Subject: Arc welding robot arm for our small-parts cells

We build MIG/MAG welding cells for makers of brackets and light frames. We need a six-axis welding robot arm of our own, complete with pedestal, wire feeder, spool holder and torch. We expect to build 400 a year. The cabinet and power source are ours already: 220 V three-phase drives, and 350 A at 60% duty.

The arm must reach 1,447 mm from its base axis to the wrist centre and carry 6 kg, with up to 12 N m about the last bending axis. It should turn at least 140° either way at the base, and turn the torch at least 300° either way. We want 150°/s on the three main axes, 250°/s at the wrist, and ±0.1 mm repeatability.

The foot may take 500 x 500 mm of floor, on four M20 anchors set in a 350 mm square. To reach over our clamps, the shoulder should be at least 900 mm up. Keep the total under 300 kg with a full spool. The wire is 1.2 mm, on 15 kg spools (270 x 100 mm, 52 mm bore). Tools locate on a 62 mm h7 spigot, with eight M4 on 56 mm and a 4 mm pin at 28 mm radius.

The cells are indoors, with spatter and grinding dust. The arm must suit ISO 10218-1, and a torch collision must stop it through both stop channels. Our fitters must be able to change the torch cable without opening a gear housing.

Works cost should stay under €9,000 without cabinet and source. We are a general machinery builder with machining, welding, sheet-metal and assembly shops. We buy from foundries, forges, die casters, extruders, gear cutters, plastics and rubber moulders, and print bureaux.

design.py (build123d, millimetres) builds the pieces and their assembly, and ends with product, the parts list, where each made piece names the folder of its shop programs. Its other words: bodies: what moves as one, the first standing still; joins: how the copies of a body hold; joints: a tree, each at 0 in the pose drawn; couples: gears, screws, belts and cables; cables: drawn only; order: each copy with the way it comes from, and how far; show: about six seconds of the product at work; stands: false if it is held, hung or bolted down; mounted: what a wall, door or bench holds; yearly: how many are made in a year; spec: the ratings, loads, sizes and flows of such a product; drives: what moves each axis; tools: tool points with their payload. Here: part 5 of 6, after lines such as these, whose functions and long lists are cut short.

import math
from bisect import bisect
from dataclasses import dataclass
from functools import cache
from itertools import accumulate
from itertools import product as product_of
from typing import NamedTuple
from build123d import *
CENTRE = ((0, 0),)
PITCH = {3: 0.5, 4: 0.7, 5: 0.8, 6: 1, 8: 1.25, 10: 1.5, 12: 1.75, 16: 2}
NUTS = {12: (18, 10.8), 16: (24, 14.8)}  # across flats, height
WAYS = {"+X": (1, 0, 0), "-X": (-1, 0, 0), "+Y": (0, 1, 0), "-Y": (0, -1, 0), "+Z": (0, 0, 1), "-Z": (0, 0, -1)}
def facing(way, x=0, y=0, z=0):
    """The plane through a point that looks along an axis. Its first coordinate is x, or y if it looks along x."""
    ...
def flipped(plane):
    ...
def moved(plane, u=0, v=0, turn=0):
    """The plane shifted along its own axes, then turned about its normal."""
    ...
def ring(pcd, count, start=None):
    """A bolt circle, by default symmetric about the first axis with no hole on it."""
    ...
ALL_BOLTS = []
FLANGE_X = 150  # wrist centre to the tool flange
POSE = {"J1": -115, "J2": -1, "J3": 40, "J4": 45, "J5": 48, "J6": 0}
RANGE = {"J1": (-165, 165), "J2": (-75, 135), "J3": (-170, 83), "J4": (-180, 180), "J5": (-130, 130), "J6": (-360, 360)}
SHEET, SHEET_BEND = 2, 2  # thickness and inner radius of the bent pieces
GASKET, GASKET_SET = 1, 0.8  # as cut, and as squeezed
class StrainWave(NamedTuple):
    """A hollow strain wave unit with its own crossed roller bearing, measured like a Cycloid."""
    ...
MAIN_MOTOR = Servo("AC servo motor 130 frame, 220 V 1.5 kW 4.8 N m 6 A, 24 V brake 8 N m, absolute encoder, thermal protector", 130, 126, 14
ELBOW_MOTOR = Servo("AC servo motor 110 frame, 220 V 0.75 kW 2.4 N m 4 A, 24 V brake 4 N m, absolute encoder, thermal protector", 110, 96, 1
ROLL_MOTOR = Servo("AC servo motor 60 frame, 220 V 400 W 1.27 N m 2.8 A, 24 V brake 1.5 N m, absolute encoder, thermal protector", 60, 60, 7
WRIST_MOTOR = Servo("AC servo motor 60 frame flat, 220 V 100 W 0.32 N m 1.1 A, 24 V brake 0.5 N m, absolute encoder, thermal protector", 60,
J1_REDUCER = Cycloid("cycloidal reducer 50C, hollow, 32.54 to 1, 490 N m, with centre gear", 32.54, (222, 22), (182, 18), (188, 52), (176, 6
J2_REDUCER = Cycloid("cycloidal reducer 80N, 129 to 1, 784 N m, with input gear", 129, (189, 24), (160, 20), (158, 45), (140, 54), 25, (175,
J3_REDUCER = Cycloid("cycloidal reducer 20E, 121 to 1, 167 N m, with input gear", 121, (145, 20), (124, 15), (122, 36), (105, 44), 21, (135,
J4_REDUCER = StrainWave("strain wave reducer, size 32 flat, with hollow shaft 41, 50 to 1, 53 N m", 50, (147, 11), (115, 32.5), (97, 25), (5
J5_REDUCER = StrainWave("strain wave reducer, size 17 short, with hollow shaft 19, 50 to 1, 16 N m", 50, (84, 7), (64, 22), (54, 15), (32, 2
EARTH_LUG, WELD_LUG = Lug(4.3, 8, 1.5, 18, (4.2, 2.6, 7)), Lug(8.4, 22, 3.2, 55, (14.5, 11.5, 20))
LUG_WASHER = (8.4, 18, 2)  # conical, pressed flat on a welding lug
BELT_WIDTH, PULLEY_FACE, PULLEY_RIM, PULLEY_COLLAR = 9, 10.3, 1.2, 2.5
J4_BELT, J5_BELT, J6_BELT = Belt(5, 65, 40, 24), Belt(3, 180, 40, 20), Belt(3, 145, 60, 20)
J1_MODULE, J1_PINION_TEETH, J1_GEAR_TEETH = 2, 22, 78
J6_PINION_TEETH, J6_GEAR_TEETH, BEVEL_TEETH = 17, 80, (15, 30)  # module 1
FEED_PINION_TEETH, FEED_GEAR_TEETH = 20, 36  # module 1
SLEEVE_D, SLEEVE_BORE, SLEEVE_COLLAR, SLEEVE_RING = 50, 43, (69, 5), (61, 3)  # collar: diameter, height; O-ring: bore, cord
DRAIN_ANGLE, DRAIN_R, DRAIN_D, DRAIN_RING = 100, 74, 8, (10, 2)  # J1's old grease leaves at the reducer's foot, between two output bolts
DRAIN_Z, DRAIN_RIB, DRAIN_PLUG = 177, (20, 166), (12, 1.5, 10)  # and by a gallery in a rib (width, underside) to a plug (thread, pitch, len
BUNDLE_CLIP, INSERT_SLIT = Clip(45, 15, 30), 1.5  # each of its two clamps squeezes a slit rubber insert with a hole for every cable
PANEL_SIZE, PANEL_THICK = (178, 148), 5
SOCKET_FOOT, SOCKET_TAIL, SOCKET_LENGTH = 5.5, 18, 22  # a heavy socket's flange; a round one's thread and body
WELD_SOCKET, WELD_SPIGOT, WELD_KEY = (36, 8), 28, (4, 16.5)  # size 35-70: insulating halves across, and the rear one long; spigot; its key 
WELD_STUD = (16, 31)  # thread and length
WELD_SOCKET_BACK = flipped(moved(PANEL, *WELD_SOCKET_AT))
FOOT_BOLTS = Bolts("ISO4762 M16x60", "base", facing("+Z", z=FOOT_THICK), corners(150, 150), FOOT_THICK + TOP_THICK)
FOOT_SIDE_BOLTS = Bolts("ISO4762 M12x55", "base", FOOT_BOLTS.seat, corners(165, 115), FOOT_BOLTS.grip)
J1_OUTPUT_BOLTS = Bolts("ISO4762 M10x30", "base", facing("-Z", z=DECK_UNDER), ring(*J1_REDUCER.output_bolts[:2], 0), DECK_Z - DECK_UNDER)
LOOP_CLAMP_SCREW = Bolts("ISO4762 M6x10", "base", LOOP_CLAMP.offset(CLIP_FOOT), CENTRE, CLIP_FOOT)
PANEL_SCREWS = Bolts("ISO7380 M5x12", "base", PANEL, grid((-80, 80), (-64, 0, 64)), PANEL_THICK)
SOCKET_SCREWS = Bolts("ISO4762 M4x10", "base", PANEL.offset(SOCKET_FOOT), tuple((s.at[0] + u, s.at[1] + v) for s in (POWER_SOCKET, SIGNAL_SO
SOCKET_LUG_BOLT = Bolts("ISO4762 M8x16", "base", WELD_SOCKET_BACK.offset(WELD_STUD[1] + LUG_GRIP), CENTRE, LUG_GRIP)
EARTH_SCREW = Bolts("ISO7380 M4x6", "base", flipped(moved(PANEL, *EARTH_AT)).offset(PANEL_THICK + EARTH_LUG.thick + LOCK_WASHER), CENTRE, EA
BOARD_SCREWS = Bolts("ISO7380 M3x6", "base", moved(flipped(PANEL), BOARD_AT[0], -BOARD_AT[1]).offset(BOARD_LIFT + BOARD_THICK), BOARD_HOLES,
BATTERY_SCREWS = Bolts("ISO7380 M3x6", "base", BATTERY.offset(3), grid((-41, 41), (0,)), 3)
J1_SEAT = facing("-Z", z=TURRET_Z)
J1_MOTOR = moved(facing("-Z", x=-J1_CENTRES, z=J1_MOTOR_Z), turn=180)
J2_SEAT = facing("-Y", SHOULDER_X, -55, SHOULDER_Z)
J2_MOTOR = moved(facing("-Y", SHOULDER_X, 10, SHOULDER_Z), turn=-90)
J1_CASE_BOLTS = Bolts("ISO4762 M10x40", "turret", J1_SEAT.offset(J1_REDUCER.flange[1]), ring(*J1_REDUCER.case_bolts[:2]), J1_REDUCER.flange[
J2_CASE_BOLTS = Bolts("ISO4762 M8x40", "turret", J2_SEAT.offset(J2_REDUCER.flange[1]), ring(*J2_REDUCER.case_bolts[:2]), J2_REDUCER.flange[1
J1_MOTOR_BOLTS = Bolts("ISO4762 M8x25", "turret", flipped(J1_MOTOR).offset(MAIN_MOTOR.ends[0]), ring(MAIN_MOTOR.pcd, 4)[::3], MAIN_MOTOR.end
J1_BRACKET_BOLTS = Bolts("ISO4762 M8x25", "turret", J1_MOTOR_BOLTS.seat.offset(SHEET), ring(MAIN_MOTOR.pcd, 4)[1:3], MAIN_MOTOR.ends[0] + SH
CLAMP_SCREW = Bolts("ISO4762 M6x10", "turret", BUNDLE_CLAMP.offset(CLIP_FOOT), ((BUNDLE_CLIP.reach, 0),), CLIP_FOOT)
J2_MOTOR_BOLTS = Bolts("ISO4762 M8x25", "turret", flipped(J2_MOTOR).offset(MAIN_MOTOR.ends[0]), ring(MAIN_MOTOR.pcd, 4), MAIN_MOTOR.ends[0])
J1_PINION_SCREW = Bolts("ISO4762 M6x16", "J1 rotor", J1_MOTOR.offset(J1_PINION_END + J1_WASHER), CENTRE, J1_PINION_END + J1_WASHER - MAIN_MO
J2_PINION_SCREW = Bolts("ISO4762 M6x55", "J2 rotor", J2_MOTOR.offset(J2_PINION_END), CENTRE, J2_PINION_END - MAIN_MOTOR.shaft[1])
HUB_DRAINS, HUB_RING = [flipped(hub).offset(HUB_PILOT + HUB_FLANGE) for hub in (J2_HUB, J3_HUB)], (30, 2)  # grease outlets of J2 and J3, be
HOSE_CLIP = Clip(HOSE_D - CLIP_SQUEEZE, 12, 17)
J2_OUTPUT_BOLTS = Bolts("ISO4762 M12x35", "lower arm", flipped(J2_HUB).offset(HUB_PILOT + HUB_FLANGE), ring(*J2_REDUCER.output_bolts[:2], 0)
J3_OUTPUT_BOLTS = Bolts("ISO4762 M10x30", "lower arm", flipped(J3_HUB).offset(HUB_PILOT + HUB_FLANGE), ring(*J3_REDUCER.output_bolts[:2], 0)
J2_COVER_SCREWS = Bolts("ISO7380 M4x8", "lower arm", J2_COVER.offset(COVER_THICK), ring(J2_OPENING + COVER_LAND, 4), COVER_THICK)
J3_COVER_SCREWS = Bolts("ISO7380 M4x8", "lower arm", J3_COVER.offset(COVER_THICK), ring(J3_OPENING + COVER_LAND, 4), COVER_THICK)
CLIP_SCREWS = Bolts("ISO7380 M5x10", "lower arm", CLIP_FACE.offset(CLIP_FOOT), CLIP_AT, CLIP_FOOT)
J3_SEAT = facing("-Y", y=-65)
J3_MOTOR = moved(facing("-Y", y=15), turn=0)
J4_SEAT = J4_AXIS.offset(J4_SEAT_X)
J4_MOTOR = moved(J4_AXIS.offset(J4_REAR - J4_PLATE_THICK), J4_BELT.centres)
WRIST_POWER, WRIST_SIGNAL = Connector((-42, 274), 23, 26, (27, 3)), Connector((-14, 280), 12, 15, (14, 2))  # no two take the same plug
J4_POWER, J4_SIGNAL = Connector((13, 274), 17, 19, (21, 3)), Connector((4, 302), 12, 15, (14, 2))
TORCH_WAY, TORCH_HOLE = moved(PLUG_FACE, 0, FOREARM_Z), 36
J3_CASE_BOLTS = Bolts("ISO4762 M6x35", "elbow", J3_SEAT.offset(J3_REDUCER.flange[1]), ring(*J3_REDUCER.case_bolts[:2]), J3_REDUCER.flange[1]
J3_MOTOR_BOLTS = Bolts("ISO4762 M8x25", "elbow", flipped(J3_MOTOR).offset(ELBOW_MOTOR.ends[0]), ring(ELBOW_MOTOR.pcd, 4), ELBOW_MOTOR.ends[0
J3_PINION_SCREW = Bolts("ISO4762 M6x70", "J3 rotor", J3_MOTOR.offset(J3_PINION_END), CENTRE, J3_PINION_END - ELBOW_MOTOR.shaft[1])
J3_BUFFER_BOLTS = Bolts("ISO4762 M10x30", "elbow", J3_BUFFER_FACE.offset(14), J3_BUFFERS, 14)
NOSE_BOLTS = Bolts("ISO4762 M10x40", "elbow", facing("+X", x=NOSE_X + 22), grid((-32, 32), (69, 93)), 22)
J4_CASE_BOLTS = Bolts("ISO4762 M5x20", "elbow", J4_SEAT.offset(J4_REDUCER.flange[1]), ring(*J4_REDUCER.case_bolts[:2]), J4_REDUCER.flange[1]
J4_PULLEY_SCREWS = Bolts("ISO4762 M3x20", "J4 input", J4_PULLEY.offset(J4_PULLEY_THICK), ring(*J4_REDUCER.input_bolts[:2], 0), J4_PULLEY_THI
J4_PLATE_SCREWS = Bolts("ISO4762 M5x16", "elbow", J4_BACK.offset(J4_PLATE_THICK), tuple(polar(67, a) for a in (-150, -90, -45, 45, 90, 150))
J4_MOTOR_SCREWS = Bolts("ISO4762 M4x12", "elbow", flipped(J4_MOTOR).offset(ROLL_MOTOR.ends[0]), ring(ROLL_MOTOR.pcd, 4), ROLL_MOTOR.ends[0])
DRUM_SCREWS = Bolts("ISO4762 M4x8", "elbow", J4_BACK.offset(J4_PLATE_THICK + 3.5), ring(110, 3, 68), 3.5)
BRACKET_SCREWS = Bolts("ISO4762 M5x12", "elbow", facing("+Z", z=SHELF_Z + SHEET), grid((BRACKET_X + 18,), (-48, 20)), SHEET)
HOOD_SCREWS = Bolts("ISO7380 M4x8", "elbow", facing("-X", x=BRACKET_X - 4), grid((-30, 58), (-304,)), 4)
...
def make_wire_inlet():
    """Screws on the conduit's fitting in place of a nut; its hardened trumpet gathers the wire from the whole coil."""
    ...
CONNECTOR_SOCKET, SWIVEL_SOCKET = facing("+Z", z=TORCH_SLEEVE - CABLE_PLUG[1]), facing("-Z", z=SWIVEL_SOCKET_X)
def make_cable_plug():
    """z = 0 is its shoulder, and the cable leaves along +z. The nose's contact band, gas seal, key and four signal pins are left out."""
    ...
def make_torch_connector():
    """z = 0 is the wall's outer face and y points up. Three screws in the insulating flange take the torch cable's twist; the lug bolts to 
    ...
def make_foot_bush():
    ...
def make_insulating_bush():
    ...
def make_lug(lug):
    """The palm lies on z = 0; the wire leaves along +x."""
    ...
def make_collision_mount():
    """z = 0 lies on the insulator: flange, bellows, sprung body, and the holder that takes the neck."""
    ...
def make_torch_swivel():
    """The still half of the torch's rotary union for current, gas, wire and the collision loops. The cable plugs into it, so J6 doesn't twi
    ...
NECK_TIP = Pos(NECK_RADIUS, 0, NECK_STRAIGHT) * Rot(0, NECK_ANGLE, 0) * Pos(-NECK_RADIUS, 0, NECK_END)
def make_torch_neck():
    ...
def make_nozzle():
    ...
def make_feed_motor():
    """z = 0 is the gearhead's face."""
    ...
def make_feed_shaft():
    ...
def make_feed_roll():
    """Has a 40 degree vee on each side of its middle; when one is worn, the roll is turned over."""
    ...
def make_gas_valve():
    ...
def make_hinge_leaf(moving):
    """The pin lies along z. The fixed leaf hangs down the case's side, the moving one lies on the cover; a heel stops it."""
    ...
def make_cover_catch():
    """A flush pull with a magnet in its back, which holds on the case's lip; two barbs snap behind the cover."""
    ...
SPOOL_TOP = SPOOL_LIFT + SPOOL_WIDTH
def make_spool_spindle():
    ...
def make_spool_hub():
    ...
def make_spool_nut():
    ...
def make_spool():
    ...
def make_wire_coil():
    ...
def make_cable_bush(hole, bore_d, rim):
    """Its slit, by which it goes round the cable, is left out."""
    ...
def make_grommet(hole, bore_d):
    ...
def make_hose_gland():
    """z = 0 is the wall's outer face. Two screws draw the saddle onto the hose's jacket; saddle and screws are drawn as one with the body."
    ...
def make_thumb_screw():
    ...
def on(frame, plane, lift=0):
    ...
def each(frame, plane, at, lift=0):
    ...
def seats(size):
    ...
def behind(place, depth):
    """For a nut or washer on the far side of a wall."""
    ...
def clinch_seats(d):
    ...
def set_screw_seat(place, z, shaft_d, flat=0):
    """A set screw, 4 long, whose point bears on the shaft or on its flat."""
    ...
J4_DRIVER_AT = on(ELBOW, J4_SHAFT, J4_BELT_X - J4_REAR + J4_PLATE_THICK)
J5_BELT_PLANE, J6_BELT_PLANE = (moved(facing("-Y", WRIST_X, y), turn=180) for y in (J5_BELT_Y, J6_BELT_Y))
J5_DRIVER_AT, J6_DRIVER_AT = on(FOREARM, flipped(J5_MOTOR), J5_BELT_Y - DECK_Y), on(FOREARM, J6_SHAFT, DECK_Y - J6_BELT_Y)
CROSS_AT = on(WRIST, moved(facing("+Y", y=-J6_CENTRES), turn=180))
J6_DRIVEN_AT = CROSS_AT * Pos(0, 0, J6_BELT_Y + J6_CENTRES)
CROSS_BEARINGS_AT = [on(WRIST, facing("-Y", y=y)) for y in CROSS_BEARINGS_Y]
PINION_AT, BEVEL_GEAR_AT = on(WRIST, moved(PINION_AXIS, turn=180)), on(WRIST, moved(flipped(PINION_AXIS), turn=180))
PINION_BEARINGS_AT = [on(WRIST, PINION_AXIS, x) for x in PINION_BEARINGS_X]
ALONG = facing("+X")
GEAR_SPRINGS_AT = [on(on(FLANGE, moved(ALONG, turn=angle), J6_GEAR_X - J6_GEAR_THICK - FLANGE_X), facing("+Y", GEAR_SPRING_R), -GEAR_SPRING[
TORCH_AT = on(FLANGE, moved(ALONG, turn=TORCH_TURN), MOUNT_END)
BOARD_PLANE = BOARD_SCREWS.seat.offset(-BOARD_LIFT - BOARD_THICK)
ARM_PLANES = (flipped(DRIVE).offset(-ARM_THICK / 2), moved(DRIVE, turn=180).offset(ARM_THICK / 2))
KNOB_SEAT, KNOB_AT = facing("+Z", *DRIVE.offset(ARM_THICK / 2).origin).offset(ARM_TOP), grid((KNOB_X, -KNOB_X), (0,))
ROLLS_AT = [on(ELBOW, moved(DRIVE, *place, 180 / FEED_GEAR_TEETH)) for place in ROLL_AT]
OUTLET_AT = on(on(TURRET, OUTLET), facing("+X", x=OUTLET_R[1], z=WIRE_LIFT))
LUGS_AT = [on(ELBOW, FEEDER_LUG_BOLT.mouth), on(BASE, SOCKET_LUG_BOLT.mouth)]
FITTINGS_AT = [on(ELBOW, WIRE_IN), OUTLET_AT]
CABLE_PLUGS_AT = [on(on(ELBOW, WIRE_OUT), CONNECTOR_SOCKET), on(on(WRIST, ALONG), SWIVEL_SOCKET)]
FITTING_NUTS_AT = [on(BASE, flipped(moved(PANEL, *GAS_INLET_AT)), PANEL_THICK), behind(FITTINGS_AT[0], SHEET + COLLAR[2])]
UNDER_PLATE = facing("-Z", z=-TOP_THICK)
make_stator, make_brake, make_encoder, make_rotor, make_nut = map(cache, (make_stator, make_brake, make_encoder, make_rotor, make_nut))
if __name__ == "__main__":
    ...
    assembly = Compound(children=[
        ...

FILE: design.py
        on(FOREARM, J5_PULLEY) * make_j5_pulley(),  # J5 pulley-1
        on(FOREARM, J5_SEAT) * make_wave_housing(J5_REDUCER),  # J5 reducer case-1
        on(WRIST, facing("+Y", y=J5_SEAT.origin.Y)) * make_wave_output(J5_REDUCER),  # J5 reducer output-1
        on(FOREARM, J5_SEAT) * make_wave_input(J5_REDUCER),  # J5 wave generator-1
        J6_DRIVER_AT * make_pulley(J6_DRIVER),  # J6 motor pulley-1
        on(FOREARM, J6_BELT_PLANE) * make_belt(J6_BELT),  # J6 belt-1
        J6_DRIVEN_AT * make_pulley(J6_DRIVEN),  # J6 pulley-1
        CROSS_AT * make_cross_shaft(),  # Cross shaft-1
        *[place * make_bearing(CROSS_BEARING, 0) for place in CROSS_BEARINGS_AT],  # Cross bearing inner
        *[place * make_bearing(CROSS_BEARING, 1) for place in CROSS_BEARINGS_AT],  # Cross bearing outer
        CROSS_AT * make_bevel(0),  # Bevel pinion-1
        on(CROSS_AT, Plane.XY, -BEVEL_HUBS[0][2] - SHIM) * make_ring(*BEVEL_HUBS[0][:2], SHIM),  # Pinion shim-1
        on(CROSS_AT, BEVEL_PIN) * make_spring_pin(),  # Spring pin-1
        on(CROSS_AT, PULLEY_KEY.floor) * make_key(PULLEY_KEY),  # Key 3x10-1
        on(PINION_AT, BEVEL_KEY.floor) * make_key(BEVEL_KEY),  # Key 3x10-2
        WRIST * make_wrist_body(),  # Wrist body-1
        BEVEL_GEAR_AT * make_bevel(1),  # Bevel gear-1
        on(WRIST, PINION_AXIS, BEVEL_HUBS[1][2]) * make_ring(PINION_BEARING[0], SHOULDER_D[0], SHIM),  # Gear shim-1
        on(WRIST, BEVEL_SCREW.seat, -END_WASHER[2]) * make_ring(*END_WASHER),  # Bevel washer-1
        PINION_AT * make_pinion_shaft(),  # Pinion shaft-1
        PINION_AT * make_bearing_spacer(),  # Bearing spacer-1
        PINION_AT * make_shaft_spacer(),  # Shaft spacer-1
        *[place * make_bearing(PINION_BEARING, 0) for place in PINION_BEARINGS_AT],  # Pinion bearing inner
        *[place * make_bearing(PINION_BEARING, 1) for place in PINION_BEARINGS_AT],  # Pinion bearing outer
        on(WRIST, flipped(PINION_AXIS), -WRIST_PLUG_X) * make_hole_plug(PINION_BEARING[1]),  # Wrist plug-1
        on(WRIST, OVAL_FACE) * make_oval_gasket(),  # Oval gasket-1
        on(WRIST, OVAL_FACE, GASKET_SET) * make_oval_cover(),  # Oval cover-1
        on(WRIST, ALONG) * make_central_tube(),  # Central tube-1
        on(WRIST, facing("-X", x=HEAD_X[0])) * make_cable_bush(TUBE[1], SWIVEL_D - 1, 42.5),  # Tube bush-1
        on(FLANGE, moved(ALONG, turn=SPLIT_TURN), J6_GEAR_X - FLANGE_X) * make_j6_gear(),  # J6 gear-1
        on(FLANGE, moved(ALONG, turn=-SPLIT_TURN), J6_GEAR_X - FLANGE_X) * make_j6_gear_ring(),  # J6 gear ring-1
        *[place * make_gear_spring() for place in GEAR_SPRINGS_AT],  # Gear spring
        on(FLANGE, J6_GEAR_SCREWS.seat, -RETAINER[1]) * make_gear_retainer(),  # Gear retainer-1
        on(WRIST, ALONG, J6_GEAR_X) * make_bearing(J6_BEARING, 0),  # J6 bearing inner-1
        on(WRIST, ALONG, J6_GEAR_X) * make_bearing(J6_BEARING, 1),  # J6 bearing outer-1
        on(WRIST, HEAD_FACE) * make_bearing_cap(),  # Bearing cap-1
        on(WRIST, HEAD_FACE, CAP_THICK - J6_SEAL[2]) * make_lip_seal(*J6_SEAL),  # J6 lip seal-1
        on(FLANGE, ALONG) * make_tool_flange(),  # Tool flange-1
        on(FLANGE, ALONG, TUBE_RING_X) * make_o_ring(*TUBE_RING),  # Tube O-ring-1
        each(FLANGE, ALONG, FLANGE_PIN, -8)[0] * make_pin(4, 16),  # Flange dowel-1
        each(FLANGE, ALONG, MOUNT_PIN, INSULATOR_THICK - 9)[0] * make_pin(4, 16),  # Flange dowel-2
        on(FLANGE, ALONG) * make_torch_insulator(),  # Torch insulator-1
        on(FLANGE, ALONG, INSULATOR_THICK) * make_collision_mount(),  # Collision mount-1

        on(WRIST, ALONG) * make_torch_swivel(),  # Torch swivel-1
        TORCH_AT * make_torch_neck(),  # Torch neck-1
        TORCH_AT * NECK_TIP * make_nozzle(),  # Gas nozzle-1
        ELBOW * make_feeder_insulator(),  # Feeder insulator-1
        ELBOW * make_feeder_case(),  # Feeder case-1
        *[place * make_foot_bush() for place in each(ELBOW, FEEDER_FLOOR, FEEDER_BOLTS.at)],  # Foot bush
        *[place * make_ring(*FOOT_WASHER) for place in each(ELBOW, FEEDER_FLOOR, FEEDER_BOLTS.at, FOOT_BUSH[3])],  # Foot washer
        ELBOW * make_feeder_cover(),  # Feeder cover-1
        on(ELBOW, HINGE) * make_hinge_leaf(False),  # Fixed leaf-1
        on(ELBOW, HINGE) * make_hinge_leaf(True),  # Moving leaf-1
        on(ELBOW, LATCH) * make_cover_catch(),  # Cover catch-1
        ELBOW * make_drive_plate(),  # Drive plate-1
        *[place * make_ring(*INSERT, DRIVE_THICK) for place in each(ELBOW, DRIVE, ROLL_AT + PIVOT_AT, -DRIVE_THICK)],  # Thread insert
        on(ELBOW, DRIVE, -DRIVE_THICK) * make_feed_motor(),  # Feed motor-1
        on(ELBOW, DRIVE, -DRIVE_THICK) * make_feed_shaft(),  # Feed shaft-1
        on(ELBOW, DRIVE) * make_feed_pinion(),  # Feed pinion-1
        *[place * make_roll_gear() for place in ROLLS_AT],  # Roll gear
        *[on(place, Plane.XY, z) * make_ring(ROLL_BUSH[0], ROLL_BUSH[1] + 0.04, ROLL_BUSH[2]) for place in ROLLS_AT for z in (ROLL_SPAN[0], ROLL_SPAN[1] - ROLL_BUSH[2])],  # Roll bush
        *[on(place, ROLL_KEY.floor) * make_key(ROLL_KEY) for place in ROLLS_AT],  # Key 4x8
        *[on(place, Plane.XY, ROLL_Z) * make_feed_roll() for place in ROLLS_AT],  # Feed roll
        *[on(place, Plane.XY, ROLL_Z + ROLL[2] + CIRCLIP[2] - CIRCLIP[1]) * make_circlip() for place in ROLLS_AT],  # Roll circlip
        *[place * make_shoulder_screw(*ROLL_PIN) for place in each(ELBOW, DRIVE, ROLL_AT)],  # Roll pin
        *[on(ELBOW, plane) * make_pressure_arm() for plane in ARM_PLANES],  # Pressure arm
        *[place * make_shoulder_screw(*PIVOT_PIN) for place in each(ELBOW, DRIVE, PIVOT_AT)],  # Pivot pin
        *[place * make_ring(8.4, 16, 1.6) for place in each(ELBOW, IDLER_SCREWS.mouth, IDLER_SCREWS.at)],  # Idler washer
        *[place * make_ring(*IDLER) for place in each(ELBOW, IDLER_SCREWS.seat, IDLER_SCREWS.at, -IDLER[2])],  # Pressure roller
        *[on(ELBOW, moved(DRIVE, 0, -WIRE_UP, angle)) * make_guide_block() for angle in (0, 180)],  # Guide block
        on(ELBOW, DRIVE) * make_centre_guide(),  # Centre guide-1
        *[place * make_pressure_spring() for place in each(ELBOW, KNOB_SEAT, KNOB_AT)],  # Pressure spring
        *[place * make_thumb_screw() for place in each(ELBOW, KNOB_SEAT, KNOB_AT, SPRING[4])],  # Thumb screw
        *[place * make_conduit_fitting() for place in FITTINGS_AT],  # Conduit fitting
        behind(OUTLET_AT, SHEET + COLLAR[2]) * make_wire_inlet(),  # Wire inlet-1
        on(ELBOW, WIRE_OUT) * make_torch_connector(),  # Torch connector-1
        *[place * make_cable_plug() for place in CABLE_PLUGS_AT],  # Torch cable plug
        *[place * make_insulating_bush() for place in FITTINGS_AT],  # Insulating bush
        *[behind(place, SHEET) * make_ring(*COLLAR) for place in FITTINGS_AT],  # Insulating washer
        *[place * make_lug(WELD_LUG) for place in LUGS_AT],  # Welding lug
        *[on(place, Plane.XY, WELD_LUG.thick) * make_ring(*LUG_WASHER) for place in LUGS_AT],  # Lug washer
        on(ELBOW, VALVE) * make_gas_valve(),  # Gas valve-1
        on(ELBOW, HOSE_INLET) * make_hose_gland(),  # Hose gland-1
        behind(on(ELBOW, HOSE_INLET), SHEET) * make_nut(GLAND_THREAD[0], *GLAND_NUT),  # Gland nut-1
        on(ELBOW, TORCH_WAY) * make_grommet(TORCH_HOLE, TORCH_BORE),  # Hose grommet-1
        on(ELBOW, GAS_OUTLET) * make_grommet(GAS_HOLE, 6.4),  # Gas grommet-1
        TURRET * make_spool_bracket(),  # Spool bracket-1
        on(TURRET, OUTLET) * make_outlet_box(),  # Outlet box-1
        on(TURRET, OUTLET) * make_spool_guard(),  # Spool guard-1
        on(TURRET, OUTLET) * make_spool_spindle(),  # Spool spindle-1
        on(TURRET, OUTLET) * make_spool_hub(),  # Spool hub-1
        on(TURRET, OUTLET, SPOOL_LIFT) * make_spool(),  # Spool-1
        on(TURRET, OUTLET, SPOOL_LIFT + 5) * make_wire_coil(),  # Wire coil-1
        on(TURRET, OUTLET, SPOOL_TOP) * make_spool_nut(),  # Spool nut-1
        *[place * make_nut(16, *NUTS[16]) for place in (*each(BASE, UNDER_PLATE, FOOT_BOLTS.at), on(BASE, WELD_SOCKET_BACK, PANEL_THICK + WELD_SOCKET[1]))],  # Nut M16
        *[place * make_nut(12, *NUTS[12]) for place in each(BASE, UNDER_PLATE, FOOT_SIDE_BOLTS.at) + FITTING_NUTS_AT],  # Nut M12
        *[place * make_clinch_nut(4) for place in clinch_seats(4)],  # Clinch nut
        *[place * make_clinch_nut(6) for place in clinch_seats(6)],  # Clinch nut M6
        set_screw_seat(J4_DRIVER_AT, J4_DRIVER.screw_z, J4_DRIVER.bore) * make_screw("ISO4026 M4x4"),  # Set screw M4x4-1
        set_screw_seat(J5_DRIVER_AT, J5_DRIVER.screw_z, J5_DRIVER.bore) * make_screw("ISO4026 M4x4"),  # Set screw M4x4-2
        set_screw_seat(J6_DRIVER_AT, J6_DRIVER.screw_z, J6_DRIVER.bore) * make_screw("ISO4026 M4x4"),  # Set screw M4x4-3
        set_screw_seat(J6_DRIVEN_AT, J6_DRIVEN.screw_z, J6_DRIVEN.bore) * make_screw("ISO4026 M4x4"),  # Set screw M4x4-4
        set_screw_seat(on(ELBOW, DRIVE), FEED_SCREW_Z, FEED_SHAFT, FLAT) * make_screw("ISO4026 M4x4"),  # Set screw M4x4-5
        *[set_screw_seat(place, PLUG_GROOVE[2], PLUG_GROOVE[0]) * make_screw("ISO4026 M4x4") for place in CABLE_PLUGS_AT],  # Set screw M4x4
        on(WRIST, facing("+Y", SPACER_SCREW_X, SPACER_GROOVE[0] / 2 - J6_CENTRES)) * make_dog_screw(),  # Set screw M4x8-1
        *[place * make_screw("ISO4762 M3x10") for place in seats("ISO4762 M3x10")],  # Cap screw M3x10
        *[place * make_screw("ISO4762 M3x12") for place in seats("ISO4762 M3x12")],  # Cap screw M3x12
        *[place * make_screw("ISO4762 M3x14") for place in seats("ISO4762 M3x14")],  # Cap screw M3x14
        *[place * make_screw("ISO4762 M3x20") for place in seats("ISO4762 M3x20")],  # Cap screw M3x20
        *[place * make_screw("ISO4762 M3x30") for place in seats("ISO4762 M3x30")],  # Cap screw M3x30
        *[place * make_screw("ISO4762 M4x8") for place in seats("ISO4762 M4x8")],  # Cap screw M4x8
        *[place * make_screw("ISO4762 M4x10") for place in seats("ISO4762 M4x10")],  # Cap screw M4x10
        *[place * make_screw("ISO4762 M4x12") for place in seats("ISO4762 M4x12")],  # Cap screw M4x12
        *[place * make_screw("ISO4762 M4x16") for place in seats("ISO4762 M4x16")],  # Cap screw M4x16
        *[place * make_screw("ISO4762 M4x20") for place in seats("ISO4762 M4x20")],  # Cap screw M4x20
        *[place * make_screw("ISO4762 M5x12") for place in seats("ISO4762 M5x12")],  # Cap screw M5x12
        *[place * make_screw("ISO4762 M5x16") for place in seats("ISO4762 M5x16")],  # Cap screw M5x16
        *[place * make_screw("ISO4762 M5x20") for place in seats("ISO4762 M5x20")],  # Cap screw M5x20
        *[place * make_screw("ISO4762 M5x25") for place in seats("ISO4762 M5x25")],  # Cap screw M5x25
        *[place * make_screw("ISO4762 M6x10") for place in seats("ISO4762 M6x10")],  # Cap screw M6x10
        *[place * make_screw("ISO4762 M6x16") for place in seats("ISO4762 M6x16")],  # Cap screw M6x16
        *[place * make_screw("ISO4762 M6x25") for place in seats("ISO4762 M6x25")],  # Cap screw M6x25
        *[place * make_screw("ISO4762 M6x35") for place in seats("ISO4762 M6x35")],  # Cap screw M6x35
        *[place * make_screw("ISO4762 M6x55") for place in seats("ISO4762 M6x55")],  # Cap screw M6x55
        *[place * make_screw("ISO4762 M6x70") for place in seats("ISO4762 M6x70")],  # Cap screw M6x70
        *[place * make_screw("ISO4762 M8x16") for place in seats("ISO4762 M8x16")],  # Cap screw M8x16
        *[place * make_screw("ISO4762 M8x20") for place in seats("ISO4762 M8x20")],  # Cap screw M8x20
        *[place * make_screw("ISO4762 M8x25") for place in seats("ISO4762 M8x25")],  # Cap screw M8x25
        *[place * make_screw("ISO4762 M8x40") for place in seats("ISO4762 M8x40")],  # Cap screw M8x40
        *[place * make_screw("ISO4762 M10x30") for place in seats("ISO4762 M10x30")],  # Cap screw M10x30
        *[place * make_screw("ISO4762 M10x40") for place in seats("ISO4762 M10x40")],  # Cap screw M10x40
        *[place * make_screw("ISO4762 M12x35") for place in seats("ISO4762 M12x35")],  # Cap screw M12x35
        *[place * make_screw("ISO4762 M12x55") for place in seats("ISO4762 M12x55")],  # Cap screw M12x55
        *[place * make_screw("ISO4762 M16x60") for place in seats("ISO4762 M16x60")],  # Cap screw M16x60
        *[place * make_screw("ISO7380 M3x6") for place in seats("ISO7380 M3x6")],  # Button screw M3x6
        *[place * make_screw("ISO7380 M3x8") for place in seats("ISO7380 M3x8")],  # Button screw M3x8
        *[place * make_screw("ISO7380 M4x6") for place in seats("ISO7380 M4x6")],  # Button screw M4x6
        *[place * make_screw("ISO7380 M4x8") for place in seats("ISO7380 M4x8")],  # Button screw M4x8
        *[place * make_screw("ISO7380 M4x10") for place in seats("ISO7380 M4x10")],  # Button screw M4x10
        *[place * make_screw("ISO7380 M5x10") for place in seats("ISO7380 M5x10")],  # Button screw M5x10
        *[place * make_screw("ISO7380 M5x12") for place in seats("ISO7380 M5x12")],  # Button screw M5x12
    ])

# ---------------------------------------------------------------- the product

YEARLY = 400
GREEN, ORANGE, PALE, SLATE, BLACK = "#4fdc78 paint", "#c8644f paint", "#e8e6dc paint", "#2c3646 paint", "black paint"
IRON, CAST_ALUMINIUM, ALUMINIUM, SHEET_ALUMINIUM = "ductile iron", "aluminium A356", "aluminium 6061-T6", "aluminium 5052-H32"
PLATE_STEEL, SHEET_STEEL, FREE_STEEL = "mild steel S235", "steel DC01", "free-cutting steel 11SMnPb30"
GEAR_STEEL, SHAFT_STEEL = "case-hardening steel 16MnCr5", "alloy steel 42CrMo4"
MADE = {  # material, finish
    "Floor plate": (PLATE_STEEL, SLATE), "Leg": (PLATE_STEEL, SLATE), "Top plate": (PLATE_STEEL, SLATE),
    "Base": (IRON, GREEN), "Turret": (IRON, GREEN), "Lower arm": (IRON, GREEN),
    "Elbow": (CAST_ALUMINIUM, GREEN), "J4 housing": (CAST_ALUMINIUM, GREEN), "Forearm": (CAST_ALUMINIUM, GREEN),
    "Forearm cover": (CAST_ALUMINIUM, GREEN), "Wrist body": (CAST_ALUMINIUM, GREEN),
    "J1 sleeve": ("steel C45", "steel"), "Stop pin": (SHAFT_STEEL, "blackened steel"), "J1 pinion": (GEAR_STEEL, "steel"), "Connector plate": (PLATE_STEEL, GREEN),
    "Battery board": ("FR4", "green plastic"), "Shoulder cover": (SHEET_ALUMINIUM, GREEN), "Elbow cover": (SHEET_ALUMINIUM, GREEN),
    "J4 pulley": (ALUMINIUM, "aluminium"), "J4 motor plate": (PLATE_STEEL, GREEN), "Cable drum": ("ABS", "black plastic"),
    "Plug bracket": (SHEET_STEEL, GREEN), "Harness bracket": (SHEET_STEEL, BLACK), "Hood": ("ABS", "#4fdc78 plastic"), "J4 flange": (ALUMINIUM, GREEN),
    "J4 sleeve": ("acetal (POM)", "white plastic"), "Cover gasket": ("rubber NBR", "black rubber"), "Motor slide": (PLATE_STEEL, "zinc steel"),
    "J5 pulley": (ALUMINIUM, "aluminium"), "Cross shaft": (SHAFT_STEEL, "steel"), "Pinion shaft": (GEAR_STEEL, "ground steel"),
    "Bearing spacer": (FREE_STEEL, "steel"), "Shaft spacer": (FREE_STEEL, "steel"), "Oval cover": (SHEET_ALUMINIUM, GREEN),
    "Oval gasket": ("rubber NBR", "black rubber"), "Central tube": ("acetal (POM)", "black plastic"),
    "J6 gear": (SHAFT_STEEL, "steel"), "J6 gear ring": (SHAFT_STEEL, "steel"), "Bearing cap": (ALUMINIUM, GREEN), "Tool flange": (SHAFT_STEEL, "blackened steel"),
    "Torch insulator": ("phenolic laminate", "black plastic"), "Feeder insulator": ("phenolic laminate", "#c9c4ae plastic"),
    "Feeder case": (SHEET_STEEL, PALE), "Feeder cover": (SHEET_STEEL, ORANGE), "Drive plate": ("phenolic laminate", "black plastic"),
    "Feed pinion": (GEAR_STEEL, "blackened steel"), "Roll gear": (GEAR_STEEL, "blackened steel"), "Pressure arm": (ALUMINIUM, "aluminium"),
    "Guide block": ("brass C360", "brass"), "Centre guide": ("brass C360", "brass"), "Pressure spring": ("spring steel", "steel"), "Spool bracket": (PLATE_STEEL, BLACK),
    "Outlet box": (SHEET_STEEL, BLACK), "Spool guard": ("PETG", "clear"), "Cable guide": ("PA12", "black plastic"), "Clamp insert": ("rubber NBR", "black rubber"),
    "Gear retainer": (SHEET_STEEL, "steel"), "Gear spring": ("spring steel", "steel"),
}


def thread(d, start, end, male=False, pitch=None):
    return {"male": male, "d": d, "pitch": pitch or PITCH[d], "from": list(start), "to": list(end)}


def tapped(d, at, start, end):
    return [thread(d, (*place, start), (*place, end)) for place in at]


def stud(d, start, end, pitch=None):
    return [thread(d, (0, 0, start), (0, 0, end), True, pitch)]


def bought(name, material, finish, grams, threads=None, **more):
    return {"bought": name, "material": material, "finish": finish, "grams": round(grams, 1), **({"threads": threads} if threads else {}), **more}


def rubber(name, grams, **more):
    return bought(name, "rubber", "black rubber", grams, **more)


def servo_pieces(prefix, motor):
    length = motor.shaft[1]
    return {
        f"{prefix} stator": bought(motor.name, "aluminium", BLACK, 0.58 * motor.grams),
        f"{prefix} brake": bought(motor.name, "steel", BLACK, 0.2 * motor.grams),
        f"{prefix} encoder": bought(motor.name, "aluminium", BLACK, 0.04 * motor.grams),
        f"{prefix} rotor": bought(motor.name, "steel", "steel", 0.18 * motor.grams, motor.large and tapped(6, CENTRE, length, length - 18)),
    }


def reducer_pieces(axis, unit, third, case_share, share):
    (pcd, count, d), front, wave = unit.output_bolts, unit.output[1], isinstance(unit, StrainWave)
    inputs = wave and tapped(unit.input_bolts[2], ring(*unit.input_bolts[:2], 0), -unit.shaft[1], INPUT_THREAD - unit.shaft[1])
    return {
        f"{axis} reducer case": bought(unit.name, "steel", "blackened steel", case_share * unit.grams),
        f"{axis} reducer output": bought(unit.name, "steel", "steel", (1 - case_share - share) * unit.grams, tapped(d, ring(pcd, count, None if wave else 0), front, front - OUTPUT_THREAD * d)),
        f"{axis} {third}": bought(unit.name, "steel", "steel", share * unit.grams, inputs),
    }


def belt_piece(belt, grams):
    return rubber(f"timing belt HTD {belt.pitch}M, {BELT_WIDTH} wide, endless, {belt.teeth} teeth", grams, flexible=True)


def radial_thread(hub, bore_d, z):
    return [thread(SET_SCREW, (-hub / 2, 0, z), (-bore_d / 2, 0, z))]


def socket_thread(plane):
    return radial_thread(PLUG_NOSE[0] + 12, PLUG_NOSE[0], plane.offset(PLUG_GROOVE[2]).origin.Z)


def pulley_piece(pulley, grams):
    name = f"timing pulley HTD {pulley.belt.pitch}M, {pulley.teeth} teeth, bore {pulley.bore} with keyway {pulley.key}"
    return bought(name, "aluminium", "aluminium", grams, radial_thread(pulley.hub, pulley.bore, pulley.screw_z))


def bevel_piece(k, drive, grams):
    return bought(f"bevel gear, module 1, {BEVEL_TEETH[k]} teeth, induction hardened, lapped with its mate, bore {BEVEL_HUBS[k][0]} with {drive}", "steel", "blackened steel", grams)


def key_piece(key):
    return bought(f"round-ended parallel key {key.width} x {key.width} x {key.length}, DIN 6885 A", "steel C45", "steel", 0.007 * key.width**2 * key.length)


def connector_piece(connector, poles, grams):
    return bought(f"circular panel connector M{connector.thread}, keyed, {poles}", "brass", "black plastic", grams, stud(connector.thread, -SHEET, -SOCKET_TAIL, 1))


def panel_nut(connector, grams):
    d, (flats, height) = connector.thread, connector.nut
    return bought(f"thin panel nut M{d}x1, hexagon {flats}, {height} thick, brass", "brass", "brass", grams, [thread(d, (0, 0, 0), (0, 0, height), pitch=1)])


def clip_piece(size, bolts, grams):
    return bought(f"long-legged P-clip {size.bore} mm, band {size.width} wide, rubber-lined steel, M{bolts.d} at {size.reach} from the axis", "steel", "black rubber", grams)


def screw_name(size):
    return f"{'Cap' if size.startswith('ISO4762') else 'Button'} screw {size[8:]}"


J6_BEARING_NAME = "crossed roller bearing 60 x 90 x 13, split outer ring, 24.3 kN"
J1_BEARING_NAME = "deep groove ball bearing 61812, 60 x 78 x 10, 11.4 kN"
WELD_SOCKET_NAME = "welding current panel socket 35-70, 400 A, with keyed insulating halves"
TORCH_NAME = "robot MIG torch 350 A, air-cooled, 35 degree neck, with collision mount, and endless swivel with a four-track slip ring"
FEED_MOTOR_NAME = "wire feed gear motor 24 V 80 W 4 A, 2 N m at 400 rpm, with encoder"
HUB_NAME, HINGE_NAME = "spool hub for 52 mm bore, with drag brake", "steel stop hinge 120 x 26, 110 degrees, 4 holes"
BOUGHT = {
    **servo_pieces("Main", MAIN_MOTOR), **servo_pieces("J3", ELBOW_MOTOR), **servo_pieces("J4", ROLL_MOTOR), **servo_pieces("Wrist", WRIST_MOTOR),
    **reducer_pieces("J1", J1_REDUCER, "centre gear", 0.22, 0.13), **reducer_pieces("J2", J2_REDUCER, "input gear", 0.38, 0.03), **reducer_pieces("J3", J3_REDUCER, "input gear", 0.37, 0.05),
    **reducer_pieces("J4", J4_REDUCER, "wave generator", 0.7, 0.06), **reducer_pieces("J5", J5_REDUCER, "wave generator", 0.71, 0.09),
    **{f"J{k} O-ring": {"bought": f"ORING {o_ring_bore(unit)}x{O_RING_CORD}"} for k, unit in enumerate((J1_REDUCER, J2_REDUCER, J3_REDUCER), 1)},
    **{f"{name} O-ring": {"bought": "ORING {}x{}".format(*sizes)} for name, sizes in (("Tube", TUBE_RING), ("Sleeve", SLEEVE_RING), ("Drain", DRAIN_RING), ("Hub", HUB_RING), ("Main motor", MAIN_MOTOR.o_ring), ("J3 motor", ELBOW_MOTOR.o_ring))},
    "J1 lip seal": rubber("rotary shaft seal 50 x 65 x 8, type A, nbr", 20), "J6 lip seal": rubber("rotary shaft seal 70 x 85 x 7, type A, nbr", 25),
    "J4 belt": belt_piece(J4_BELT, 13), "J5 belt": belt_piece(J5_BELT, 12), "J6 belt": belt_piece(J6_BELT, 10),
    "J4 motor pulley": pulley_piece(J4_DRIVER, 33), "J5 motor pulley": pulley_piece(J5_DRIVER, 11),
    "J6 motor pulley": pulley_piece(J6_DRIVER, 14), "J6 pulley": pulley_piece(J6_DRIVEN, 88),
    "Bevel pinion": bevel_piece(0, f"cross hole {SPRING_PIN[0]}", 10), "Bevel gear": bevel_piece(1, f"keyway {BEVEL_KEY.width}", 32),
    "Spring pin": bought("slotted spring pin ISO 8752 2.5 x 12, heavy duty, 4.38 kN", "spring steel", "oiled spring steel", 0.3, flexible=True),
    "Pinion shim": bought("bearing shim 8 x 12 x 0.5", "steel", "steel", 0.3), "Gear shim": bought("bearing shim 10 x 13 x 0.5", "steel", "steel", 0.2),
    "Bevel washer": bought("large washer M4, ISO 7093, 4.3 x 12 x 1", "steel", "zinc steel", 0.8),
    **{f"Key {key.width}x{key.length}": key_piece(key) for key in (BEVEL_KEY, ROLL_KEY)},
    "J1 bearing inner": bought(J1_BEARING_NAME, "bearing steel", "ground steel", 49), "J1 bearing outer": bought(J1_BEARING_NAME, "bearing steel", "ground steel", 55),
    "Cross bearing inner": {"bought": "BEARING 6800"}, "Cross bearing outer": {"bought": "BEARING 6800"},
    "Pinion bearing inner": {"bought": "BEARING 6900"}, "Pinion bearing outer": {"bought": "BEARING 6900"},
    "J6 bearing inner": bought(J6_BEARING_NAME, "bearing steel", "ground steel", 127), "J6 bearing outer": bought(J6_BEARING_NAME, "bearing steel", "ground steel", 173),
    "Pressure roller": {"bought": "BEARING 608"}, "Idler washer": {"bought": "ISO7089 M8"}, "Standoff": {"bought": "STANDOFF M3x10"},
    "Base dowel": {"bought": "ISO2338 12x24"}, "Nose dowel": {"bought": "ISO2338 8x24"}, "Flange dowel": {"bought": "ISO2338 4x16"},
    "J1 end washer": bought("shaft end washer 6.6 x 28 x 3", "steel", "blackened steel", 14),
    "Heavy socket": bought("heavy-duty connector size 6B, supply inlet from the cabinet, 24 poles and earth, 250 V 10 A", "aluminium", "grey paint", 170),
    "Signal socket": bought("heavy-duty connector size 10B, signal and 24 V supply inlet from the cabinet, 42 poles, 10 A", "aluminium", "grey paint", 205),
    "Lock washer": bought("serrated lock washer M4, DIN 6798 A", "spring steel", "zinc steel", 0.14),
    "Earth lug": bought("bare ring terminal 2.5 mm2, M4", "copper, tinned", "tin", 1.2), "Welding lug": bought("tubular cable lug 70 mm2, M8", "copper, tinned", "tin", 30),
    "Lug washer": bought("conical spring washer M8, DIN 6796, 8.4 x 18 x 2", "spring steel", "zinc steel", 3.1),
    "Welding socket": bought(WELD_SOCKET_NAME, "brass", "black plastic", 130, [*stud(WELD_STUD[0], -PANEL_THICK, -WELD_STUD[1]), *tapped(SOCKET_LUG_BOLT.d, CENTRE, -WELD_STUD[1], 15 - WELD_STUD[1])]),
    "Socket insulator": bought(WELD_SOCKET_NAME, "bakelite", "black plastic", 9),
    "Gas inlet": bought("bulkhead gas coupling M12, 6 mm hose", "brass", "brass", 40, stud(12, -PANEL_THICK, -SOCKET_TAIL)),
    "Round connector": connector_piece(WRIST_SIGNAL, "12 poles, 30 V 1.5 A", 22), "Wrist power connector": connector_piece(WRIST_POWER, "11 poles and earth, 300 V 8 A", 70),
    "J4 signal connector": connector_piece(J4_SIGNAL, "8 poles, 30 V 2 A", 22), "J4 power connector": connector_piece(J4_POWER, "6 poles and earth, 630 V 14 A", 40),
    "Panel nut M12": panel_nut(J4_SIGNAL, 1), "Panel nut M17": panel_nut(J4_POWER, 3.8), "Panel nut M23": panel_nut(WRIST_POWER, 5.3),
    "Battery box": bought("battery box with screw cap and 3.6 V 8 Ah lithium pack", "ABS", "black plastic", 110),
    "Buffer": rubber("polyurethane stop buffer 24 x 26 with steel insert, for M10", 18), "Stop sleeve": rubber("polyurethane sleeve 20 x 32 x 24, 95 Shore A", 14),
    "Grease plug": bought("blanking plug M10x1 with captive NBR face seal, hexagon socket 5", "mild steel S235", "zinc steel", 7.3, stud(10, 0, -8, 1)),
    "Drain plug": bought("taper screw plug DIN906 M12x1.5, steel, hexagon socket 6", "mild steel S235", "blackened steel", 6.9, stud(DRAIN_PLUG[0], 0, -DRAIN_PLUG[2], DRAIN_PLUG[1])),
    "Cable bush": rubber("slit strain relief bush for a 30 mm hole and a 14 mm cable", 7), "Lead bush": rubber("slit strain relief bush for an 18 mm hole and two cables, 7 and 5.5 mm", 2.6),
    "Tube bush": rubber("push-in cable bush for a 39 mm hole, bore 32", 4), "Hose grommet": rubber("quick-fit rubber grommet for a 36 mm hole in 2 mm sheet, bore 26", 6, flexible=True),
    "Gas grommet": rubber("quick-fit rubber grommet for a 10 mm hole in 2 mm sheet, bore 6.4", 0.8, flexible=True),
    "Core plug": rubber("sealing plug with rim for a 40 mm bore, nbr", 5), "Wrist plug": rubber("sealing plug with rim for a 22 mm bore, nbr", 2),
    "Belt plug": rubber("sealing plug with rim for a 10 mm bore, nbr", 0.6),
    "Hose clip": clip_piece(HOSE_CLIP, CLIP_SCREWS, 10), "Harness clamp": clip_piece(BUNDLE_CLIP, CLAMP_SCREW, 28),
    "Hose gland": bought("cable gland M32 x 1.5, 45 degree bend, with two-screw clamping saddle and bend trumpet, cable 16 to 21 mm", "PA6-GF30", "black plastic", 58, stud(GLAND_THREAD[0], 0, -GLAND_THREAD[2], GLAND_THREAD[1])),
    "Gland nut": bought("gland locknut M32 x 1.5, hexagon 36, 4 thick", "brass", "brass", 9, [thread(GLAND_THREAD[0], (0, 0, 0), (0, 0, GLAND_NUT[1]), pitch=GLAND_THREAD[1])]),
    "Collision mount": bought(TORCH_NAME, "aluminium", "aluminium", 900), "Torch swivel": bought(TORCH_NAME, "brass", "black plastic", 300, socket_thread(SWIVEL_SOCKET)),
    "Torch cable plug": bought("plug-in end of the robot torch cable, 350 A, with gas way, liner and four signal pins", "brass", "black plastic", 90),
    "Torch neck": bought(TORCH_NAME, "stainless steel 304", "steel", 420), "Gas nozzle": bought(TORCH_NAME, "copper", "copper", 70),
    "Feed motor": bought(FEED_MOTOR_NAME, "steel", BLACK, 1250, tapped(FEED_MOTOR_SCREWS.d, FEED_MOTOR_SCREWS.at, 0, -8)), "Feed shaft": bought(FEED_MOTOR_NAME, "steel", "steel", 35),
    "Roll pin": bought("shoulder screw 8 x 25, M6, ISO 7379, 12.9", "alloy steel 12.9", "blackened steel", 17, stud(6, 0, -11)),
    "Roll bush": bought("sintered bronze bush 8 x 12 x 12", "sintered bronze", "bronze", 5),
    "Feed roll": bought("wire feed roll 30 x 22 x 10, hardened, vee grooves for 1.2 mm steel wire, keyway 4", "tool steel O1", "blackened steel", 24),
    "Roll circlip": bought("shaft circlip DIN 471 22 x 1.2, groove 21 x 1.3", "spring steel", "blackened spring steel", 1.5, flexible=True),
    "Pivot pin": bought("shoulder screw 8 x 12, M6, ISO 7379, 12.9", "alloy steel 12.9", "blackened steel", 12, stud(6, 0, -11)),
    "Thumb screw": bought("knurled thumb screw M5 x 45, with collar", "steel", "blackened steel", 21, stud(5, 0, -45)),
    "Conduit fitting": bought("wire conduit quick fitting M12, with sleeve", "brass", "black plastic", 70, stud(FITTING_THREAD, -SHEET, -FITTING_TAIL)),
    "Wire inlet": bought("wire inlet trumpet M12, hardened", "tool steel O1", "blackened steel", 48, tapped(FITTING_THREAD, CENTRE, 0, INLET_FLOOR)),

    "Torch connector": bought(
        "torch central connector 400 A, in an insulating flange, with gas port and four signal poles", "brass", "black plastic", 340,
        [*tapped(CONNECTOR_SCREWS.d, CONNECTOR_SCREWS.at, -SHEET, -SHEET - OUTLET_FLANGE[1]), thread(FEEDER_LUG_BOLT.d, (TAIL_Y[1], *TAIL_BOLT), (TAIL_Y[0], *TAIL_BOLT)), *socket_thread(CONNECTOR_SOCKET)],
    ),
    "Foot bush": bought("insulating shoulder washer M6 for a 10 mm hole, 8 long", "phenolic laminate", "black plastic", 0.9), "Foot washer": {"bought": "ISO7089 M6"},
    "Insulating bush": bought("insulating shoulder washer M12 for a 16 mm hole", "phenolic laminate", "black plastic", 1.4),
    "Insulating washer": bought("insulating washer 13 x 24 x 2.5", "phenolic laminate", "black plastic", 1.1),
    "Thread insert": bought("threaded insert M6, outside M10, 12 long", "steel", "zinc steel", 4.7, [*stud(INSERT[1], DRIVE_THICK, 0), *tapped(INSERT[0], CENTRE, DRIVE_THICK, 0)]),
    "Gas valve": bought("solenoid gas valve 24 V 5 W, normally shut, 6 mm push-in ports", "brass", "black plastic", 130, tapped(VALVE_SCREWS.d, VALVE_SCREWS.at, 0, 8)),
    "Fixed leaf": bought(HINGE_NAME, "mild steel S235", "zinc steel", 38), "Moving leaf": bought(HINGE_NAME, "mild steel S235", "zinc steel", 28),
    "Cover catch": bought("flush pull with 60 N magnet, snap-in, 18 x 38", "ABS", "black plastic", 12),
    "Spool spindle": bought(HUB_NAME, "steel", "zinc steel", 550, tapped(SPINDLE_SCREWS.d, SPINDLE_SCREWS.at, GUARD_WALL, SPOOL_LIFT - 3)),
    "Spool hub": bought(HUB_NAME, "PA6", "black plastic", 220, stud(48, SPOOL_TOP, SPOOL_TOP + 12, 3)),
    "Spool nut": bought("spool hub nut M48x3", "PA6", "black plastic", 35, [thread(48, (0, 0, 0), (0, 0, 12.5), pitch=3)]),
    "Spool": bought("spool D270 of welding wire ER70S-6, 1.2 mm, 15 kg", "PS", "black plastic", 650),
    "Wire coil": bought("spool D270 of welding wire ER70S-6, 1.2 mm, 15 kg", "steel", "copper", 15000),
    **{f"Nut M{d}": {"bought": f"ISO4032 M{d}"} for d in NUTS}, "Clinch nut": {"bought": "CLINCH M4"}, "Clinch nut M6": {"bought": "CLINCH M6"},
    "Set screw M4x4": {"bought": "ISO4026 M4x4"}, "Set screw M4x8": bought("set screw with dog point M4 x 8, ISO 4028", "alloy steel 12.9", "blackened steel", 0.5, stud(SET_SCREW, 8, 2.7)),
    **{screw_name(bolts.size): {"bought": bolts.size} for bolts in ALL_BOLTS},
}


def one(*names):
    return [f"{name}-1" for name in names]


def many(name, first, last):
    return [f"{name}-{n}" for n in range(first, last + 1)]


def screws(bolts):
    return many(screw_name(bolts.size), bolts.first, bolts.first + len(bolts.at) - 1)


def clinch_nuts(bolts):
    before = sum(len(other.at) for other in list(CLINCHED)[: list(CLINCHED).index(bolts)] if other.d == bolts.d)
    return many("Clinch nut" if bolts.d == 4 else f"Clinch nut M{bolts.d}", before + 1, before + len(bolts.at))


def servo(prefix, n=1):
    """The fixed parts of a servo."""
    return [f"{prefix} {part}-{n}" for part in ("stator", "brake", "encoder")]


def point(frame, *xyz):
    return [round(v, 3) for v in (frame * Pos(*xyz)).position]


def heading(frame, way="+Z"):
    return [round(v, 6) for v in (frame * Pos(*WAYS.get(way, way))).position - frame.position]


PLUG_SOCKETS = one("Round connector", "Wrist power connector", "J4 signal connector", "J4 power connector")
PLUG_NUTS = many("Panel nut M12", 1, 2) + one("Panel nut M17", "Panel nut M23")
GEAR_SPRINGS = many("Gear spring", 1, len(GEAR_SPRING_ANGLES))
# The pressure arms swing on their pins until their rollers pinch the wire, and the rollers turn with it.
BODIES = {
    "base": [],
    "turret": [
        *one("Turret", "J1 reducer case", "J1 O-ring", "J1 bearing outer", "J1 lip seal", "J2 reducer case", "J2 O-ring", "Spool bracket", "Outlet box", "Spool guard", "Spool spindle"),
        *servo("Main", 1), *servo("Main", 2), *many("Main motor O-ring", 1, 2), "Stop pin-2", "Stop sleeve-2", *many("Grease plug", 1, 4), *one("Harness bracket", "Harness clamp", "Clamp insert"),
        "Conduit fitting-2", "Insulating bush-2", "Insulating washer-2", "Wire inlet-1",
    ],
    "lower arm": [
        *one("Lower arm", "J2 reducer output", "J3 reducer output", "Shoulder cover", "Elbow cover"), *many("Grease plug", 7, 8),
        *(copy for name in ("Hub O-ring", "Core plug", "Hose clip", "Cable bush") for copy in many(name, 1, 2)),
    ],
    "elbow": [
        *one("Elbow", "J3 reducer case", "J3 O-ring", "J3 motor O-ring", "J4 housing", "J4 reducer case", "J4 belt", "J4 motor plate", "Belt plug", "Cable drum", "Plug bracket", "Hood"),
        *servo("J3"), *servo("J4"), *many("Buffer", 1, 2), *many("Grease plug", 5, 6), *many("Cable bush", 3, 4), *many("Nose dowel", 1, 2), *PLUG_SOCKETS, *PLUG_NUTS,
        *one("Feeder insulator", "Feeder case", "Fixed leaf", "Drive plate", "Feed motor", "Centre guide", "Gas valve", "Gas grommet", "Hose grommet", "Hose gland", "Gland nut"),
        *one("Conduit fitting", "Insulating bush", "Insulating washer", "Torch connector", "Torch cable plug", "Welding lug", "Lug washer"), "Nut M12-6", "Set screw M4x4-6",
        *(copy for name in ("Thread insert", "Foot bush", "Foot washer") for copy in many(name, 1, 4)),
        *(copy for name in ("Roll pin", "Pressure arm", "Pivot pin", "Idler washer", "Pressure roller", "Guide block", "Pressure spring", "Thumb screw") for copy in many(name, 1, 2)),
    ],
    "forearm": [*one("Forearm", "Lead bush", "J4 reducer output", "J4 flange", "J4 sleeve", "Cable guide", "Cover gasket", "Forearm cover", "J5 belt", "J6 belt", "J5 reducer case"), *many("Motor slide", 1, 2), *servo("Wrist", 1), *servo("Wrist", 2)],
    "wrist": [
        *one("Wrist body", "J5 reducer output", "Bearing spacer", "Wrist plug", "Oval gasket", "Oval cover", "Central tube", "Tube bush", "Torch swivel", "J6 bearing outer", "Bearing cap", "J6 lip seal", "Set screw M4x8"),
        *many("Pinion bearing outer", 1, 2), "Torch cable plug-2", "Set screw M4x4-7",
    ],
    "flange": [
        *one("Tool flange", "J6 gear", "J6 gear ring", "Gear retainer", "J6 bearing inner", "Tube O-ring", "Torch insulator", "Collision mount", "Torch neck", "Gas nozzle"),
        *GEAR_SPRINGS, *many("Flange dowel", 1, 2),
    ],
    "J1 centre gear": one("J1 centre gear", "J1 bearing inner"),
    "J1 rotor": one("Main rotor", "J1 pinion", "J1 end washer"),
    "J2 rotor": ["Main rotor-2", "J2 input gear-1"],
    "J3 rotor": one("J3 rotor", "J3 input gear"),
    "J4 input": one("J4 wave generator", "J4 pulley"),
    "J4 rotor": one("J4 rotor", "J4 motor pulley", "Set screw M4x4"),
    "J5 input": [*one("J5 wave generator", "J5 pulley"), *many("Cross bearing outer", 1, 2)],
    "J5 rotor": ["Wrist rotor-1", "J5 motor pulley-1", "Set screw M4x4-2"],
    "J6 pinion": [*one("Pinion shaft", "Shaft spacer", "Gear shim", "Bevel gear", "Bevel washer"), *many("Pinion bearing inner", 1, 2), "Key 3x10-2"],
    "J6 cross shaft": [*one("Cross shaft", "Pinion shim", "Spring pin", "Bevel pinion", "Key 3x10", "J6 pulley"), *many("Cross bearing inner", 1, 2), "Set screw M4x4-4"],
    "J6 rotor": ["Wrist rotor-2", "J6 motor pulley-1", "Set screw M4x4-3"],
    "feed shaft": one("Feed shaft", "Feed pinion") + ["Set screw M4x4-5"],
    **{body: [f"{name}-{n}" for name in ("Roll gear", "Key 4x8", "Feed roll", "Roll circlip")] + many("Roll bush", 2 * n - 1, 2 * n) for n, body in ((1, "rear roll"), (2, "front roll"))},
    "feeder cover": one("Feeder cover", "Moving leaf", "Cover catch"),
    "spool": one("Spool hub", "Spool", "Wire coil", "Spool nut"),
}
for bolts in ALL_BOLTS:
    BODIES[bolts.body] += screws(bolts) + (clinch_nuts(bolts) if bolts in CLINCHED else [])


def hinge(name, parent, place, way="+Z", moves=None, **more):
    return {"name": name, "type": "hinge", "on": parent, "moves": moves or name, "at": point(place, 0, 0, 0), "axis": heading(place, way), **more}


def axis(name, parent, moves, frame, way):
    return hinge(name, parent, frame, way, moves, range=[end - POSE[name] for end in RANGE[name]])


JOINTS = [
    axis("J1", "base", "turret", on(TURRET, J1_SEAT), "-Z"),
    axis("J2", "turret", "lower arm", on(TURRET, J2_SEAT), "-Z"),
    axis("J3", "lower arm", "elbow", on(ELBOW, J3_SEAT), "-Z"),
    axis("J4", "elbow", "forearm", on(ELBOW, J4_SEAT), "+Z"),
    axis("J5", "forearm", "wrist", on(FOREARM, J5_SEAT), "+Z"),
    axis("J6", "wrist", "flange", on(WRIST, HEAD_FACE), "+Z"),
    hinge("J1 centre gear", "turret", on(TURRET, J1_SEAT), "-Z"),
    hinge("J1 rotor", "turret", on(TURRET, J1_MOTOR), "-Z"),
    hinge("J2 rotor", "turret", on(TURRET, J2_MOTOR), "-Z"),
    hinge("J3 rotor", "elbow", on(ELBOW, J3_MOTOR), "-Z"),
    hinge("J4 input", "elbow", on(ELBOW, J4_SEAT)),
    hinge("J4 rotor", "elbow", on(ELBOW, J4_MOTOR)),
    hinge("J5 input", "forearm", on(FOREARM, J5_SEAT)),
    hinge("J5 rotor", "forearm", on(FOREARM, J5_MOTOR), "-Z"),
    hinge("J6 pinion", "wrist", PINION_BEARINGS_AT[0]),
    hinge("J6 cross shaft", "wrist", CROSS_BEARINGS_AT[0], "-Z"),
    hinge("J6 rotor", "forearm", on(FOREARM, J6_MOTOR), "-Z"),
    hinge("feed", "elbow", on(ELBOW, DRIVE), "-Z", "feed shaft"),
    *(hinge(name, "elbow", place, "-Z") for name, place in zip(("rear roll", "front roll"), each(ELBOW, DRIVE, ROLL_AT))),
    hinge("feeder cover", "elbow", on(ELBOW, HINGE), range=[0, HINGE_OPENS], holds_by=one("Cover catch", "Feeder case")),  # by its magnet, when shut
    hinge("spool", "turret", on(TURRET, OUTLET), holds_by=one("Spool hub", "Spool spindle")),  # the wire turns it against the hub's drag brake; not coupled to the feed
]


def couple(follows, drive, ratio, *between, **more):
    return {"follows": follows, "drive": drive, **({"ratio": ratio} if ratio else {}), "between": list(between), **more}


COUPLES = [
    couple("J1 centre gear", "J1", -J1_REDUCER.ratio, *one("J1 centre gear", "J1 reducer output"), unit=True),
    couple("J1 rotor", "J1 centre gear", -J1_GEAR_TEETH / J1_PINION_TEETH, *one("J1 pinion", "J1 centre gear")),
    couple("J2 rotor", "J2", J2_REDUCER.ratio, *one("J2 input gear", "J2 reducer output"), unit=True),
    couple("J3 rotor", "J3", -J3_REDUCER.ratio, *one("J3 input gear", "J3 reducer output"), unit=True),
    couple("J4 input", "J4", -J4_REDUCER.ratio, *one("J4 wave generator", "J4 reducer output"), unit=True),
    couple("J4 rotor", "J4 input", None, *one("J4 motor pulley", "J4 pulley"), belt="J4 belt-1"),
    couple("J5 input", "J5", -J5_REDUCER.ratio, *one("J5 wave generator", "J5 reducer output"), unit=True),
    couple("J5 rotor", "J5 input", None, *one("J5 motor pulley", "J5 pulley"), belt="J5 belt-1"),
    couple("J6 pinion", "J6", -J6_GEAR_TEETH / J6_PINION_TEETH, *one("Pinion shaft", "J6 gear")),
    couple("J6 cross shaft", "J6 pinion", BEVEL_TEETH[1] / BEVEL_TEETH[0], *one("Bevel pinion", "Bevel gear")),
    # The J6 motor also turns with J5, three turns to one, which the controller makes up for; left out of the couple
    couple("J6 rotor", "J6 cross shaft", None, *one("J6 motor pulley", "J6 pulley"), belt="J6 belt-1"),
    *(couple(name, "feed", -FEED_PINION_TEETH / FEED_GEAR_TEETH, roll, "Feed pinion-1") for name, roll in zip(("rear roll", "front roll"), many("Roll gear", 1, 2))),
]


def drive(joint, prefix, n, rated, peak, speed, **more):
    return {"joint": joint, "by": [f"{prefix} stator-{n}", f"{prefix} rotor-{n}"], "rated": rated, "peak": peak, "speed": speed, "brake": True, **more}
